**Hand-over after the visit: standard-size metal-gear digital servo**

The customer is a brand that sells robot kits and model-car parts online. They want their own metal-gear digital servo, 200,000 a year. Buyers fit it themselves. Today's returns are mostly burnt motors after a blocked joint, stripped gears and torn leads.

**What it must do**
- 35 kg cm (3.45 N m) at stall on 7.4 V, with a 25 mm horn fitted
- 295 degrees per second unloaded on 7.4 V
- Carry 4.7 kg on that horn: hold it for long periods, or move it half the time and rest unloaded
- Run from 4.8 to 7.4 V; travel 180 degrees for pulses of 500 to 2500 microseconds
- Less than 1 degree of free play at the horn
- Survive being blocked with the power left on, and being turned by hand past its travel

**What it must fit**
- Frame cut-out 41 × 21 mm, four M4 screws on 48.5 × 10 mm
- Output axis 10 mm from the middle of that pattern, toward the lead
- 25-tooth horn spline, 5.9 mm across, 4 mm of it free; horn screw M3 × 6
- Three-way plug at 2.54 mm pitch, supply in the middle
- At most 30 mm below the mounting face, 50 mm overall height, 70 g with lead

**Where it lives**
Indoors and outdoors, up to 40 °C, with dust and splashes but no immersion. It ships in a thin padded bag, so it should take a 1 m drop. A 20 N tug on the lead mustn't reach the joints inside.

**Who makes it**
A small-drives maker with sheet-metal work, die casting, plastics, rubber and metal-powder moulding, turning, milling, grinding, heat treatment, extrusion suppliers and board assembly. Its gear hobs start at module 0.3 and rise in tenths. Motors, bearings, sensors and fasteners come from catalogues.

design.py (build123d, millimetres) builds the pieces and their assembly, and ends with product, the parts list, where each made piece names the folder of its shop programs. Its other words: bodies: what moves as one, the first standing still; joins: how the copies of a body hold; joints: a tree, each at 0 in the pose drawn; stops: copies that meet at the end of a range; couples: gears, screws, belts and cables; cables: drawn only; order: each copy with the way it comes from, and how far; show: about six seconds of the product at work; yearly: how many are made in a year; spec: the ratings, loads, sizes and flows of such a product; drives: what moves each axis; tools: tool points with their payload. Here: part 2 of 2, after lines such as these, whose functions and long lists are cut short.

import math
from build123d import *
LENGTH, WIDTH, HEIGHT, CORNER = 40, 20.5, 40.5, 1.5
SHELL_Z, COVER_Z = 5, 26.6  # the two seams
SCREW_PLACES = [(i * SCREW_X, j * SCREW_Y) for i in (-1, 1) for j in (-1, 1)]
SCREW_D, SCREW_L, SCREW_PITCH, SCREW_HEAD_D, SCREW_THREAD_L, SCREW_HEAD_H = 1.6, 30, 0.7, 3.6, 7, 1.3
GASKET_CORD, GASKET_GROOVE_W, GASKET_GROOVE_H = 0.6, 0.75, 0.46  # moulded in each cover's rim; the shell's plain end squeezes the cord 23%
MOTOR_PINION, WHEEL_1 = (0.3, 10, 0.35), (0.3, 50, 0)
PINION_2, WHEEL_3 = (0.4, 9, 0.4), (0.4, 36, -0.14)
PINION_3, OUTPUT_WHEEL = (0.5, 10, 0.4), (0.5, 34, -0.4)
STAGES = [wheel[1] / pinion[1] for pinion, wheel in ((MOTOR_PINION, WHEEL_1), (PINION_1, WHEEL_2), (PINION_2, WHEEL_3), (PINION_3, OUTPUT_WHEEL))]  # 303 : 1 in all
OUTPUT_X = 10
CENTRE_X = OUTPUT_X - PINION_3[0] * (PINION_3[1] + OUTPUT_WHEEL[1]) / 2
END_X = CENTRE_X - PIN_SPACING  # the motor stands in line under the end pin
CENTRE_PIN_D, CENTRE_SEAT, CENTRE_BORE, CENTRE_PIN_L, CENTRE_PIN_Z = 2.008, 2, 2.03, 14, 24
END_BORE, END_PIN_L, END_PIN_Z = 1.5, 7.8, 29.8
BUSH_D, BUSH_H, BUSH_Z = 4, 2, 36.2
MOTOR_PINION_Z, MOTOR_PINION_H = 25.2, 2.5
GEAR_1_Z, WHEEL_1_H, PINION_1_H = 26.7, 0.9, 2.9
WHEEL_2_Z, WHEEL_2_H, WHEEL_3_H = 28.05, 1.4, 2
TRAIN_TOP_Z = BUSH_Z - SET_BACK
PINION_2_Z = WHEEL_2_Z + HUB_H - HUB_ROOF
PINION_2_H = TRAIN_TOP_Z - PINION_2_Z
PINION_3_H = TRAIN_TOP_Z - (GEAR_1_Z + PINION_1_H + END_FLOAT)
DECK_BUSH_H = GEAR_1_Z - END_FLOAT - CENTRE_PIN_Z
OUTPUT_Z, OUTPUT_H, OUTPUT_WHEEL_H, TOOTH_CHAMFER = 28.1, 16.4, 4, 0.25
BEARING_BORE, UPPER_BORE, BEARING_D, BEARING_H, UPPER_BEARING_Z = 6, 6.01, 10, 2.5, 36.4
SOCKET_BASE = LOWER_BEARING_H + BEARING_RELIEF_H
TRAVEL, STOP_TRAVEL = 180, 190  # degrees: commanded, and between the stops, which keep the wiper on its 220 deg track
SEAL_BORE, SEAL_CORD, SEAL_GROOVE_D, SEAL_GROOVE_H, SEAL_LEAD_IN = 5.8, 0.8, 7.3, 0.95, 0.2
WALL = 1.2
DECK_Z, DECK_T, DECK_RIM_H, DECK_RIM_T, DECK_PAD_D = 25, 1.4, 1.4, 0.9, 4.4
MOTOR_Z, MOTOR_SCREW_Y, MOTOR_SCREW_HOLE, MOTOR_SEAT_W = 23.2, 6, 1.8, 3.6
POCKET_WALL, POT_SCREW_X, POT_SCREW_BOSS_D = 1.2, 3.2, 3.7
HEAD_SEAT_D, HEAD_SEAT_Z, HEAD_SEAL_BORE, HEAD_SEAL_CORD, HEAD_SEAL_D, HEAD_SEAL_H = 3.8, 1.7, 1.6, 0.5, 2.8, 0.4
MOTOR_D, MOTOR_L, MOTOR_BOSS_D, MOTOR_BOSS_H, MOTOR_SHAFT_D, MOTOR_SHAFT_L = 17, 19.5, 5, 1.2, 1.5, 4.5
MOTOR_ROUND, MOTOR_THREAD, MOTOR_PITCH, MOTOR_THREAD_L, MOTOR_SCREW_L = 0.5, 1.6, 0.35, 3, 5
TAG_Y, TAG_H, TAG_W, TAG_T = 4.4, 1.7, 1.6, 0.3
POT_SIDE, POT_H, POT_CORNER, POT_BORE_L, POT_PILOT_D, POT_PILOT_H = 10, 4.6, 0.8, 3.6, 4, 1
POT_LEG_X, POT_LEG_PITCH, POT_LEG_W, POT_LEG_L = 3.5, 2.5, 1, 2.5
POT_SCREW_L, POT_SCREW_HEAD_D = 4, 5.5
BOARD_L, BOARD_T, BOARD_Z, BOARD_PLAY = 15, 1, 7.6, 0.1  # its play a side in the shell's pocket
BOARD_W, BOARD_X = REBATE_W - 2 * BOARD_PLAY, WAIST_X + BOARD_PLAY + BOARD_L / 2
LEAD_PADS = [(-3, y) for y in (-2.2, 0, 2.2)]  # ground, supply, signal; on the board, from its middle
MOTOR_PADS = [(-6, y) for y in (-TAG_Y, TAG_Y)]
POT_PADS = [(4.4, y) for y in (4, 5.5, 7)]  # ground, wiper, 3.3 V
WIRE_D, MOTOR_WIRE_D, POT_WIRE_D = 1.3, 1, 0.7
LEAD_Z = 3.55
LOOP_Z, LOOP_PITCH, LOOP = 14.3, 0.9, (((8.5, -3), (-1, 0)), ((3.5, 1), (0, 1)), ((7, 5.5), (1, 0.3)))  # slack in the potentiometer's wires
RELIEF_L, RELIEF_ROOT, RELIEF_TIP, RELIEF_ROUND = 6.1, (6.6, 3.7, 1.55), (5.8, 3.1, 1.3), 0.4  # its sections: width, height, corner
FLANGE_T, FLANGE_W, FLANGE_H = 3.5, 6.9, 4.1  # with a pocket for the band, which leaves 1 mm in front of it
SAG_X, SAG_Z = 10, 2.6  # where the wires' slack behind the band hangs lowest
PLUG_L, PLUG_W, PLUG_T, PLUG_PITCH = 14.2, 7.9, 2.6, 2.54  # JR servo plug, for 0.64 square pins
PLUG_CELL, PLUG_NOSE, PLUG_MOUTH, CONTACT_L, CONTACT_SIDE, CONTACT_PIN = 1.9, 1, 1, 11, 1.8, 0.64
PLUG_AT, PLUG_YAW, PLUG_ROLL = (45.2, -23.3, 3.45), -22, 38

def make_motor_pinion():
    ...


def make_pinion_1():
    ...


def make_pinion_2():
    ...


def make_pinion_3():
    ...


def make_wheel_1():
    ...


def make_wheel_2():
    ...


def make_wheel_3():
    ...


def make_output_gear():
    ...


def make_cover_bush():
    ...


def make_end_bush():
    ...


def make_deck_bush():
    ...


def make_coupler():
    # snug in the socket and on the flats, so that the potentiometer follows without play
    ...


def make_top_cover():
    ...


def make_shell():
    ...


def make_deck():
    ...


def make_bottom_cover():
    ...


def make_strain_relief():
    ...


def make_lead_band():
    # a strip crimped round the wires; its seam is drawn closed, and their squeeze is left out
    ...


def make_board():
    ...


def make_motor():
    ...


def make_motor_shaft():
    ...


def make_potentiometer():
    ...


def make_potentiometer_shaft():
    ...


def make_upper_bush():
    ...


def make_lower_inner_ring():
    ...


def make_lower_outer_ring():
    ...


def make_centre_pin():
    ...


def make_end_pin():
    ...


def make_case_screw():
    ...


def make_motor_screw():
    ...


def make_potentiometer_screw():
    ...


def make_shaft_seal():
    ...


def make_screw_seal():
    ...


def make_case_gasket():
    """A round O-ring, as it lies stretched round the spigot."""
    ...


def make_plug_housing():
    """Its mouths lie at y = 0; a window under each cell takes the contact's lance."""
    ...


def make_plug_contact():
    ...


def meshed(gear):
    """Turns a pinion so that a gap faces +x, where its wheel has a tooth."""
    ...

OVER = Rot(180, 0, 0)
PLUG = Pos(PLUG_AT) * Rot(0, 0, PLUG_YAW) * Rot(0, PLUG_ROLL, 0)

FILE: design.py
# The lead as it lies, from the strain relief to the plug: its middle, and the way across it from brown to yellow
LEAD_RUN = [
    ((31, 0.5, 5), (0.1, 1, -0.1)), ((39, 1.5, 10.5), (0.2, 0.9, -0.2)), ((44.3, 2, 15.5), (0.5, 0.8, -0.4)), ((47.7, 4, 24.3), (0.7, 0.6, -0.3)),
    ((47.6, 8, 32.5), (0.7, 0.7, -0.3)), ((42.4, 14, 33.8), (0.4, 0.4, -0.8)), ((34.8, 20, 26.8), (0.6, 0, -0.8)), ((26, 25, 19), (0.6, -0.4, -0.7)),
    ((14, 22, 9), (0.2, -0.7, 0.2)), ((1, 19, 3), (0, -0.5, 0.9)), ((-7, 27, 2.5), (0, 0, 1)), ((1, 35, 2.5), (0, 0, 1)), ((14, 36, 2.5), (0, 0, 1)),
    ((22, 44, 2.5), (0, 0, 1)), ((14, 52, 2.5), (0, 0, 1)), ((4, 53, 2.5), (0, 0, 1)), ((-3, 60, 2.5), (0, 0, 1)), ((5, 68, 2.5), (0, 0.2, 1)),
    ((22, 67, 4), (0.1, 0.5, 0.8)), ((35.8, 60.2, 6), (0.6, 0.7, 0.3)), ((46.6, 47.5, 8), (0.7, 0.6, 0.2)),
    ((57.3, 31.6, 9.5), (0.6, 0.2, 0.7)), ((59.4, 15.4, 9), (-0.2, 0, 1)), ((57, 6, 7.5), (-0.6, 0.1, 0.8)),
]


def lead_wire(k):
    """One of the lead's three wires, k = -1, 0, 1: from its pad through the strain relief to its contact."""
    pad_x, pad_y = BOARD_X + LEAD_PADS[k + 1][0], LEAD_PADS[k + 1][1]
    tip = (LENGTH / 2 + RELIEF_L, 0, LEAD_Z)
    way = [((pad_x, pad_y, BOARD_Z), (0, 0, -1)), ((SAG_X, pad_y, SAG_Z), (1, 0, 0)), ((LENGTH / 2 - WALL - FLANGE_T, k * WIRE_D, LEAD_Z), (1, 0, 0)), ((tip[0], k * WIRE_D, LEAD_Z), (1, 0, 0))]
    tail, crimp = ((PLUG * Pos(-k * PLUG_PITCH, y, 0)).position for y in (PLUG_L, PLUG_NOSE + CONTACT_L))
    middles = [Vector(tip), *(Vector(middle) for middle, _ in LEAD_RUN), (PLUG * Pos(0, PLUG_L, 0)).position]
    for before, middle, after, (_, across) in zip(middles, middles[1:], middles[2:], LEAD_RUN):
        along = ((middle - before).normalized() + (after - middle).normalized()).normalized()
        way.append((middle + (Vector(across) - along * along.dot(Vector(across))).normalized() * k * WIRE_D, along))
    way += [(point, (crimp - tail).normalized()) for point in (tail, crimp)]
    return [["case", list(point), list(heading)] for point, heading in way]


def motor_wire(pad):
    x, y, low = BOARD_X + pad[0], pad[1], MOTOR_Z - MOTOR_L - TAG_H + MOTOR_WIRE_D / 2
    return [["case", [END_X + TAG_T / 2, y, low], [1, 0, 0]], ["case", [x - (BOARD_Z - low), y, low], [1, 0, 0]], ["case", [x, y, BOARD_Z], [0, 0, 1]]]


def potentiometer_wire(k):
    x, y = POT_PADS[k + 1]
    loop = [["case", [*point, LOOP_Z + k * LOOP_PITCH], [*heading, 0]] for point, heading in LOOP]
    return [["case", [OUTPUT_X + POT_LEG_X, k * POT_LEG_PITCH, DECK_Z - POT_H - POT_LEG_L], [0, 0, -1]], *loop, ["case", [BOARD_X + x, y, BOARD_Z + BOARD_T], [0, 0, -1]]]


def put(copies, way=(0, 0, 1), travel=20):
    return {"put": copies.split(", "), "from": list(way), "travel": travel}


def hinge(name, x, z, **more):
    return {"name": name, "type": "hinge", "on": "case", "moves": name, "at": [x, 0, z], "axis": [0, 0, 1], **more}


def thread(male, d, pitch, start, end):
    return {"male": male, "d": d, "pitch": pitch, "from": list(start), "to": list(end)}


BELOW = (0, 0, -1)
MOTOR = "brushed DC motor 17 x 19.5, neodymium, knurled shaft 1.5, 7.4 V, 16000 rpm, stall 19 mN m at 4.7 A"
POTENTIOMETER = "servo potentiometer 10 x 10, 5k linear, 220 deg track, flatted shaft"
LOWER_BEARING = "ball bearing 618/6 C3, open, 6 x 13 x 3.5, rated 440 N static"
GEAR_STEEL, STAINLESS, BRASS = "case-hardening steel 16MnCr5", "stainless steel 420", "brass C360"
VOLTS, STALL_TORQUE, ARM = 7.4, 3.45, 25  # the top of the supply's range; N m there; the radius of the usual horn

if __name__ == "__main__":
    gasket, contact = make_case_gasket(), make_plug_contact()
    case_screw, screw_seal, motor_screw = make_case_screw(), make_screw_seal(), make_motor_screw()
    assembly = Compound(children=[
        Pos(0, 0, SHELL_Z) * make_shell(),  # Shell-1
        Pos(0, 0, COVER_Z) * make_top_cover(),  # Top cover-1
        Pos(0, 0, 0) * make_bottom_cover(),  # Bottom cover-1
        Pos(0, 0, DECK_Z) * make_deck(),  # Gear deck-1
        *[Pos(0, 0, z + GASKET_GROOVE_H / 2) * gasket for z in (SHELL_Z - GASKET_GROOVE_H, COVER_Z)],  # Case gasket
        *[Pos(x, y, HEAD_SEAT_Z) * OVER * case_screw for x, y in SCREW_PLACES],  # Case screw
        *[Pos(x, y, HEAD_SEAT_Z + HEAD_SEAL_H / 2) * screw_seal for x, y in SCREW_PLACES],  # Screw seal
        Pos(END_X, 0, MOTOR_Z) * make_motor(),  # Motor-1
        Pos(END_X, 0, MOTOR_Z) * make_motor_shaft(),  # Motor shaft-1
        *[Pos(END_X, y, DECK_Z + DECK_T) * motor_screw for y in (-MOTOR_SCREW_Y, MOTOR_SCREW_Y)],  # Motor screw
        Pos(END_X, 0, MOTOR_PINION_Z + MOTOR_PINION_H) * OVER * meshed(MOTOR_PINION) * make_motor_pinion(),  # Motor pinion-1
        Pos(CENTRE_X, 0, CENTRE_PIN_Z) * make_centre_pin(),  # Centre pin-1
        Pos(END_X, 0, END_PIN_Z) * make_end_pin(),  # End pin-1
        Pos(CENTRE_X, 0, BUSH_Z) * make_cover_bush(),  # Cover bush-1
        Pos(END_X, 0, BUSH_Z) * make_end_bush(),  # End bush-1
        Pos(CENTRE_X, 0, CENTRE_PIN_Z + DECK_BUSH_H) * OVER * make_deck_bush(),  # Deck bush-1
        Pos(CENTRE_X, 0, GEAR_1_Z) * make_wheel_1(),  # First wheel-1
        Pos(CENTRE_X, 0, GEAR_1_Z) * make_pinion_1(),  # First pinion-1
        Pos(END_X, 0, WHEEL_2_Z) * make_wheel_2(),  # Second wheel-1
        Pos(END_X, 0, PINION_2_Z) * meshed(PINION_2) * make_pinion_2(),  # Second pinion-1
        Pos(CENTRE_X, 0, TRAIN_TOP_Z) * OVER * make_wheel_3(),  # Third wheel-1
        Pos(CENTRE_X, 0, TRAIN_TOP_Z) * OVER * meshed(PINION_3) * make_pinion_3(),  # Third pinion-1
        Pos(OUTPUT_X, 0, OUTPUT_Z) * make_output_gear(),  # Output gear-1
        Pos(OUTPUT_X, 0, OUTPUT_Z) * make_lower_inner_ring(),  # Lower bearing inner ring-1
        Pos(OUTPUT_X, 0, OUTPUT_Z) * make_lower_outer_ring(),  # Lower bearing outer ring-1
        Pos(OUTPUT_X, 0, UPPER_BEARING_Z) * make_upper_bush(),  # Upper bush-1
        Pos(OUTPUT_X, 0, UPPER_BEARING_Z + BEARING_H + SEAL_GROOVE_H / 2) * make_shaft_seal(),  # Shaft seal-1
        Pos(OUTPUT_X, 0, OUTPUT_Z + SOCKET_BASE) * make_coupler(),  # Coupler-1
        Pos(OUTPUT_X, 0, DECK_Z) * make_potentiometer(),  # Potentiometer-1
        Pos(OUTPUT_X, 0, DECK_Z) * make_potentiometer_shaft(),  # Potentiometer shaft-1
        Pos(POT_SCREW_X, 0, DECK_Z - POT_H) * OVER * make_potentiometer_screw(),  # Potentiometer screw-1
        Pos(BOARD_X, 0, BOARD_Z) * make_board(),  # Control board-1
        Pos(LENGTH / 2, 0, LEAD_Z) * make_strain_relief(),  # Strain relief-1
        Pos(LENGTH / 2 - WALL - FLANGE_T, 0, LEAD_Z) * make_lead_band(),  # Lead band-1
        PLUG * make_plug_housing(),  # Plug housing-1
        *[PLUG * Pos(k * PLUG_PITCH, PLUG_NOSE, 0) * contact for k in (-1, 0, 1)],  # Plug contact
    ])

product = {
    "name": "Digital servo, 35 kg cm",
    "yearly": 200000,
    "pieces": {
        "Shell": {"folder": "shell", "material": "aluminium 6063-T6", "finish": "#0b5fd0 anodised aluminium"},
        "Top cover": {"folder": "top_cover", "material": "PBT-GF30", "finish": "#1c1e24 plastic"},
        "Bottom cover": {"folder": "bottom_cover", "material": "PBT-GF30", "finish": "#1c1e24 plastic"},
        "Gear deck": {"folder": "gear_deck", "material": "PBT-GF30", "finish": "#1c1e24 plastic"},
        "Strain relief": {"folder": "strain_relief", "material": "silicone", "finish": "black rubber"},
        "Lead band": {"folder": "lead_band", "material": "brass C260", "finish": "brass"},
        "Coupler": {"folder": "coupler", "material": "acetal (POM)", "finish": "white plastic"},
        "Motor pinion": {"folder": "motor_pinion", "material": BRASS, "finish": "brass"},
        "First wheel": {"folder": "first_wheel", "material": GEAR_STEEL, "finish": "steel"},
        "First pinion": {"folder": "first_pinion", "material": GEAR_STEEL, "finish": "steel"},
        "Second wheel": {"folder": "second_wheel", "material": GEAR_STEEL, "finish": "steel"},
        "Second pinion": {"folder": "second_pinion", "material": GEAR_STEEL, "finish": "steel"},
        "Third wheel": {"folder": "third_wheel", "material": GEAR_STEEL, "finish": "steel"},
        "Third pinion": {"folder": "third_pinion", "material": GEAR_STEEL, "finish": "steel"},
        "Output gear": {"folder": "output_gear", "material": STAINLESS, "finish": "stainless steel"},
        "Cover bush": {"folder": "cover_bush", "material": BRASS, "finish": "brass"},
        "End bush": {"folder": "end_bush", "material": BRASS, "finish": "brass"},
        "Deck bush": {"folder": "deck_bush", "material": BRASS, "finish": "brass"},
        "Upper bush": {"folder": "upper_bush", "material": "phosphor bronze CuSn8", "finish": "brass"},
        "Control board": {"folder": "control_board", "material": "FR4", "finish": "green"},
        "Motor": {"bought": MOTOR, "material": "steel", "finish": "zinc steel", "grams": 18,
                  "threads": [thread(False, MOTOR_THREAD, MOTOR_PITCH, (0, y, 0), (0, y, -MOTOR_THREAD_L)) for y in (-MOTOR_SCREW_Y, MOTOR_SCREW_Y)]},
        "Motor shaft": {"bought": MOTOR, "material": "steel", "finish": "steel", "grams": 0.3},
        "Motor screw": {"bought": f"ISO7045 M{MOTOR_THREAD}x{MOTOR_SCREW_L}"},
        "Potentiometer": {"bought": POTENTIOMETER, "material": "PBT-GF30", "finish": "dark grey plastic", "grams": 1},
        "Potentiometer shaft": {"bought": POTENTIOMETER, "material": "brass", "finish": "brass", "grams": 0.4},
        "Potentiometer screw": {"bought": "thread-forming screw for plastics 1.6 x 4, washer head", "material": "steel", "finish": "zinc steel", "grams": 0.3,
                                "threads": [thread(True, SCREW_D, -SCREW_PITCH, (0, 0, 0), (0, 0, -POT_SCREW_L))]},
        "Case screw": {"bought": "thread-forming screw for plastics 1.6 x 30, small pan head", "material": "steel", "finish": "nickel", "grams": 0.6,
                       "threads": [thread(True, SCREW_D, -SCREW_PITCH, (0, 0, SCREW_THREAD_L - SCREW_L), (0, 0, -SCREW_L))]},
        "Centre pin": {"bought": "hardened dowel pin 2 m6 x 14, steel, ISO 8734", "material": "bearing steel", "finish": "steel", "grams": 0.35},
        "End pin": {"bought": "needle roller 1.5 x 7.8, DIN 5402", "material": "bearing steel", "finish": "steel", "grams": 0.11},
        "Lower bearing inner ring": {"bought": LOWER_BEARING, "material": "bearing steel", "finish": "steel", "grams": 0.5},
        "Lower bearing outer ring": {"bought": LOWER_BEARING, "material": "bearing steel", "finish": "steel", "grams": 1.4},
        "Shaft seal": {"bought": "O-ring 5.8 x 0.8, NBR", "material": "rubber NBR", "finish": "black rubber", "grams": 0.02},
        "Screw seal": {"bought": "O-ring 1.6 x 0.5, NBR", "material": "rubber NBR", "finish": "black rubber", "grams": 0.01},
        "Case gasket": {"bought": "O-ring 34 x 0.6, silicone", "material": "silicone", "finish": "black rubber", "grams": 0.04},
        "Plug housing": {"bought": "JR servo plug housing, 3 ways, 2.54 mm", "material": "PA6", "finish": "#1c1e24 plastic", "grams": 0.2},
        "Plug contact": {"bought": "crimp socket contact 2.54 mm, 22 AWG, 3 A, 5 A peak", "material": "phosphor bronze", "finish": "tin", "grams": 0.08},
    },
    "bodies": {
        "case": ["Shell-1"],
        "output": ["Output gear-1", "Lower bearing outer ring-1", "Coupler-1", "Potentiometer shaft-1"],
        "third gear": ["Third wheel-1", "Third pinion-1"],
        "second gear": ["Second wheel-1", "Second pinion-1"],
        "first gear": ["First wheel-1", "First pinion-1"],
        "rotor": ["Motor shaft-1", "Motor pinion-1"],
    },
    "joins": [
        ["Motor pinion-1", "Motor shaft-1", "press"],
        *[[f"{gear} pinion-1", f"{gear} wheel-1", "press"] for gear in ("First", "Second", "Third")],
        *[["Coupler-1", other, "press"] for other in ("Output gear-1", "Potentiometer shaft-1")],
        # the bushes hold by their knurls; the plain seats in plastic only centre what deck and cover shut in
        *[[seated, "Gear deck-1", "press"] for seated in ("Deck bush-1", "End pin-1")],
        *[[seated, "Top cover-1", "press"] for seated in ("Cover bush-1", "End bush-1", "Upper bush-1")],
        ["Centre pin-1", "Deck bush-1", "press"],
        ["Lower bearing outer ring-1", "Output gear-1", "press"],
        ["Lead band-1", "Strain relief-1", "press"],
        *[[f"Plug contact-{k}", "Plug housing-1", "snap"] for k in (1, 2, 3)],
    ],
    # the controller uses 180 of the 190 degrees between the stops; only a hand or an overload reaches them
    "joints": [
        hinge("output", OUTPUT_X, HEIGHT, range=[-STOP_TRAVEL / 2, STOP_TRAVEL / 2]),
        hinge("third gear", CENTRE_X, TRAIN_TOP_Z - PINION_3_H / 2),
        hinge("second gear", END_X, TRAIN_TOP_Z - PINION_2_H / 2),
        hinge("first gear", CENTRE_X, GEAR_1_Z + PINION_1_H / 2),
        hinge("rotor", END_X, MOTOR_Z),
    ],
    "stops": [{"joint": "output", "at": side * STOP_TRAVEL / 2, "between": ["Output gear-1", "Top cover-1"]} for side in (-1, 1)],
    "couples": [
        {"follows": "third gear", "drive": "output", "ratio": -STAGES[3], "between": ["Third pinion-1", "Output gear-1"]},
        {"follows": "second gear", "drive": "third gear", "ratio": -STAGES[2], "between": ["Second pinion-1", "Third wheel-1"]},
        {"follows": "first gear", "drive": "second gear", "ratio": -STAGES[1], "between": ["First pinion-1", "Second wheel-1"]},
        {"follows": "rotor", "drive": "first gear", "ratio": -STAGES[0], "between": ["Motor pinion-1", "First wheel-1"]},
    ],
    # At 7.4 V, motor (4.3 mN m/A, 1.6 ohm), bridge, shunt and lead would pass 4.3 A; the controller caps it at 4.1 A, which gives 17 mN m.
    # 17 mN m x 303 x 0.7 is 3.6 N m at stall, less 0.1 in the upper bush, a third of it in intermittent use; 16000 rpm / 303 is 60 degrees in 0.19 s
    "drives": [{"joint": "output", "by": ["Motor-1", "Motor shaft-1"], "rated": STALL_TORQUE / 3, "peak": STALL_TORQUE, "speed": 295, "brake": False}],
    "tools": [{"on": "Output gear-1", "at": [OUTPUT_X, 0, OUTPUT_Z + OUTPUT_H], "payload_kg": round(STALL_TORQUE / 3 / ARM * 1000 / 9.81, 1)}],
    # Rails: V+ 4.8 to 7.4 V, 4.1 A at stall, from the user's supply by the red and brown wires; a stop cuts that supply.
    #        3.3 V, 10 mA, from the board's regulator, for controller, current amplifier and potentiometer.
    # Command: 500 to 2500 us pulses, by the yellow wire to the controller.
    # Motor: the board's MOSFET bridge, by two wires to its tags; a shunt under the bridge and its amplifier report its current to the controller's ADC, at 0.5 V/A.
    # Potentiometer: 3.3 V, wiper to the controller's ADC (filtered, and pulled low if it opens), ground, by three wires.
    # Heat: the shell sheds 1.7 W at 70 C. Holding the rated torque takes 0.9 A, 1.3 W; moving it takes 1.4 A, for half the time at most.
    #       A stall warms the winding 13 K a second, so the controller sums the current's square and falls back to 0.95 A after 3 s.
    #       The paste in the cradle and the controller's program are left out
    "cables": [
        *[{"d": WIRE_D, "finish": colour, "through": lead_wire(k)} for k, colour in ((-1, "#5a3a32 plastic"), (0, "#d0281e plastic"), (1, "#e8b030 plastic"))],
        *[{"d": MOTOR_WIRE_D, "finish": colour, "through": motor_wire(pad)} for pad, colour in zip(MOTOR_PADS, ("black plastic", "red plastic"))],
        *[{"d": POT_WIRE_D, "finish": colour, "through": potentiometer_wire(k)} for k, colour in ((-1, "green plastic"), (0, "yellow plastic"), (1, "red plastic"))],
    ],
    # the wires are crimped and soldered, the gears and the shaft seal greased and the motor screws set with thread locker; those steps are left out
    # the potentiometer is set to the middle of its track, flats along the case, and the output gear goes on with its lug toward the lead
    "order": [
        put("Gear deck-1"),
        put("Deck bush-1"),
        {"group": "first gear", "steps": [put("First wheel-1"), put("First pinion-1")]},
        {"put": ["@first gear"], "path": [[0, 0, 1.25], [0, -25, 0]]},
        put("Centre pin-1, End pin-1"),
        put("Potentiometer-1, Potentiometer shaft-1", BELOW),
        put("Potentiometer screw-1", BELOW),
        put("Shell-1", BELOW, 30),
        {"group": "motor", "steps": [put("Motor-1, Motor shaft-1"), put("Motor pinion-1")]},
        put("@motor", BELOW, 30),
        put("Motor screw-1, Motor screw-2"),
        {"group": "output", "steps": [put("Output gear-1"), put("Coupler-1", BELOW), put("Lower bearing inner ring-1, Lower bearing outer ring-1", BELOW)]},
        put("@output"),
        {"group": "second gear", "steps": [put("Second wheel-1"), put("Second pinion-1")]},
        put("@second gear"),
        {"group": "third gear", "steps": [put("Third wheel-1"), put("Third pinion-1", BELOW)]},
        put("@third gear"),
        put("Case gasket-2"),
        {"group": "top", "steps": [put("Top cover-1"), put("Cover bush-1, End bush-1, Shaft seal-1", BELOW), put("Upper bush-1", BELOW)]},
        put("@top"),
        put("Control board-1", BELOW),
        {"group": "bottom", "steps": [put("Bottom cover-1"), put("Strain relief-1"), put("Lead band-1", (-1, 0, 0)), put("Case gasket-1"), put("Screw seal-1, Screw seal-2, Screw seal-3, Screw seal-4", BELOW)]},
        put("@bottom", BELOW),
        put("Case screw-1, Case screw-2, Case screw-3, Case screw-4", BELOW, 35),
        put("Plug housing-1"),
        put("Plug contact-1, Plug contact-2, Plug contact-3", (Rot(0, 0, PLUG_YAW) * Pos(0, 1, 0)).position),
    ],
    "show": [
        {"move": {"output": TRAVEL / 2}, "seconds": 1.2},
        {"move": {"output": -TRAVEL / 2}, "seconds": 2},
        {"move": {"output": TRAVEL / 4}, "seconds": 1.5},
        {"move": {"output": 0}, "seconds": 1},
    ],
    "spec": {"size": [None, None, OUTPUT_Z + OUTPUT_H], "grams": 64, "volts": VOLTS, "mates": [["Output gear-1", "M3"]],
             "loads": [{"joint": "output", "newton_metres": STALL_TORQUE}]},
}
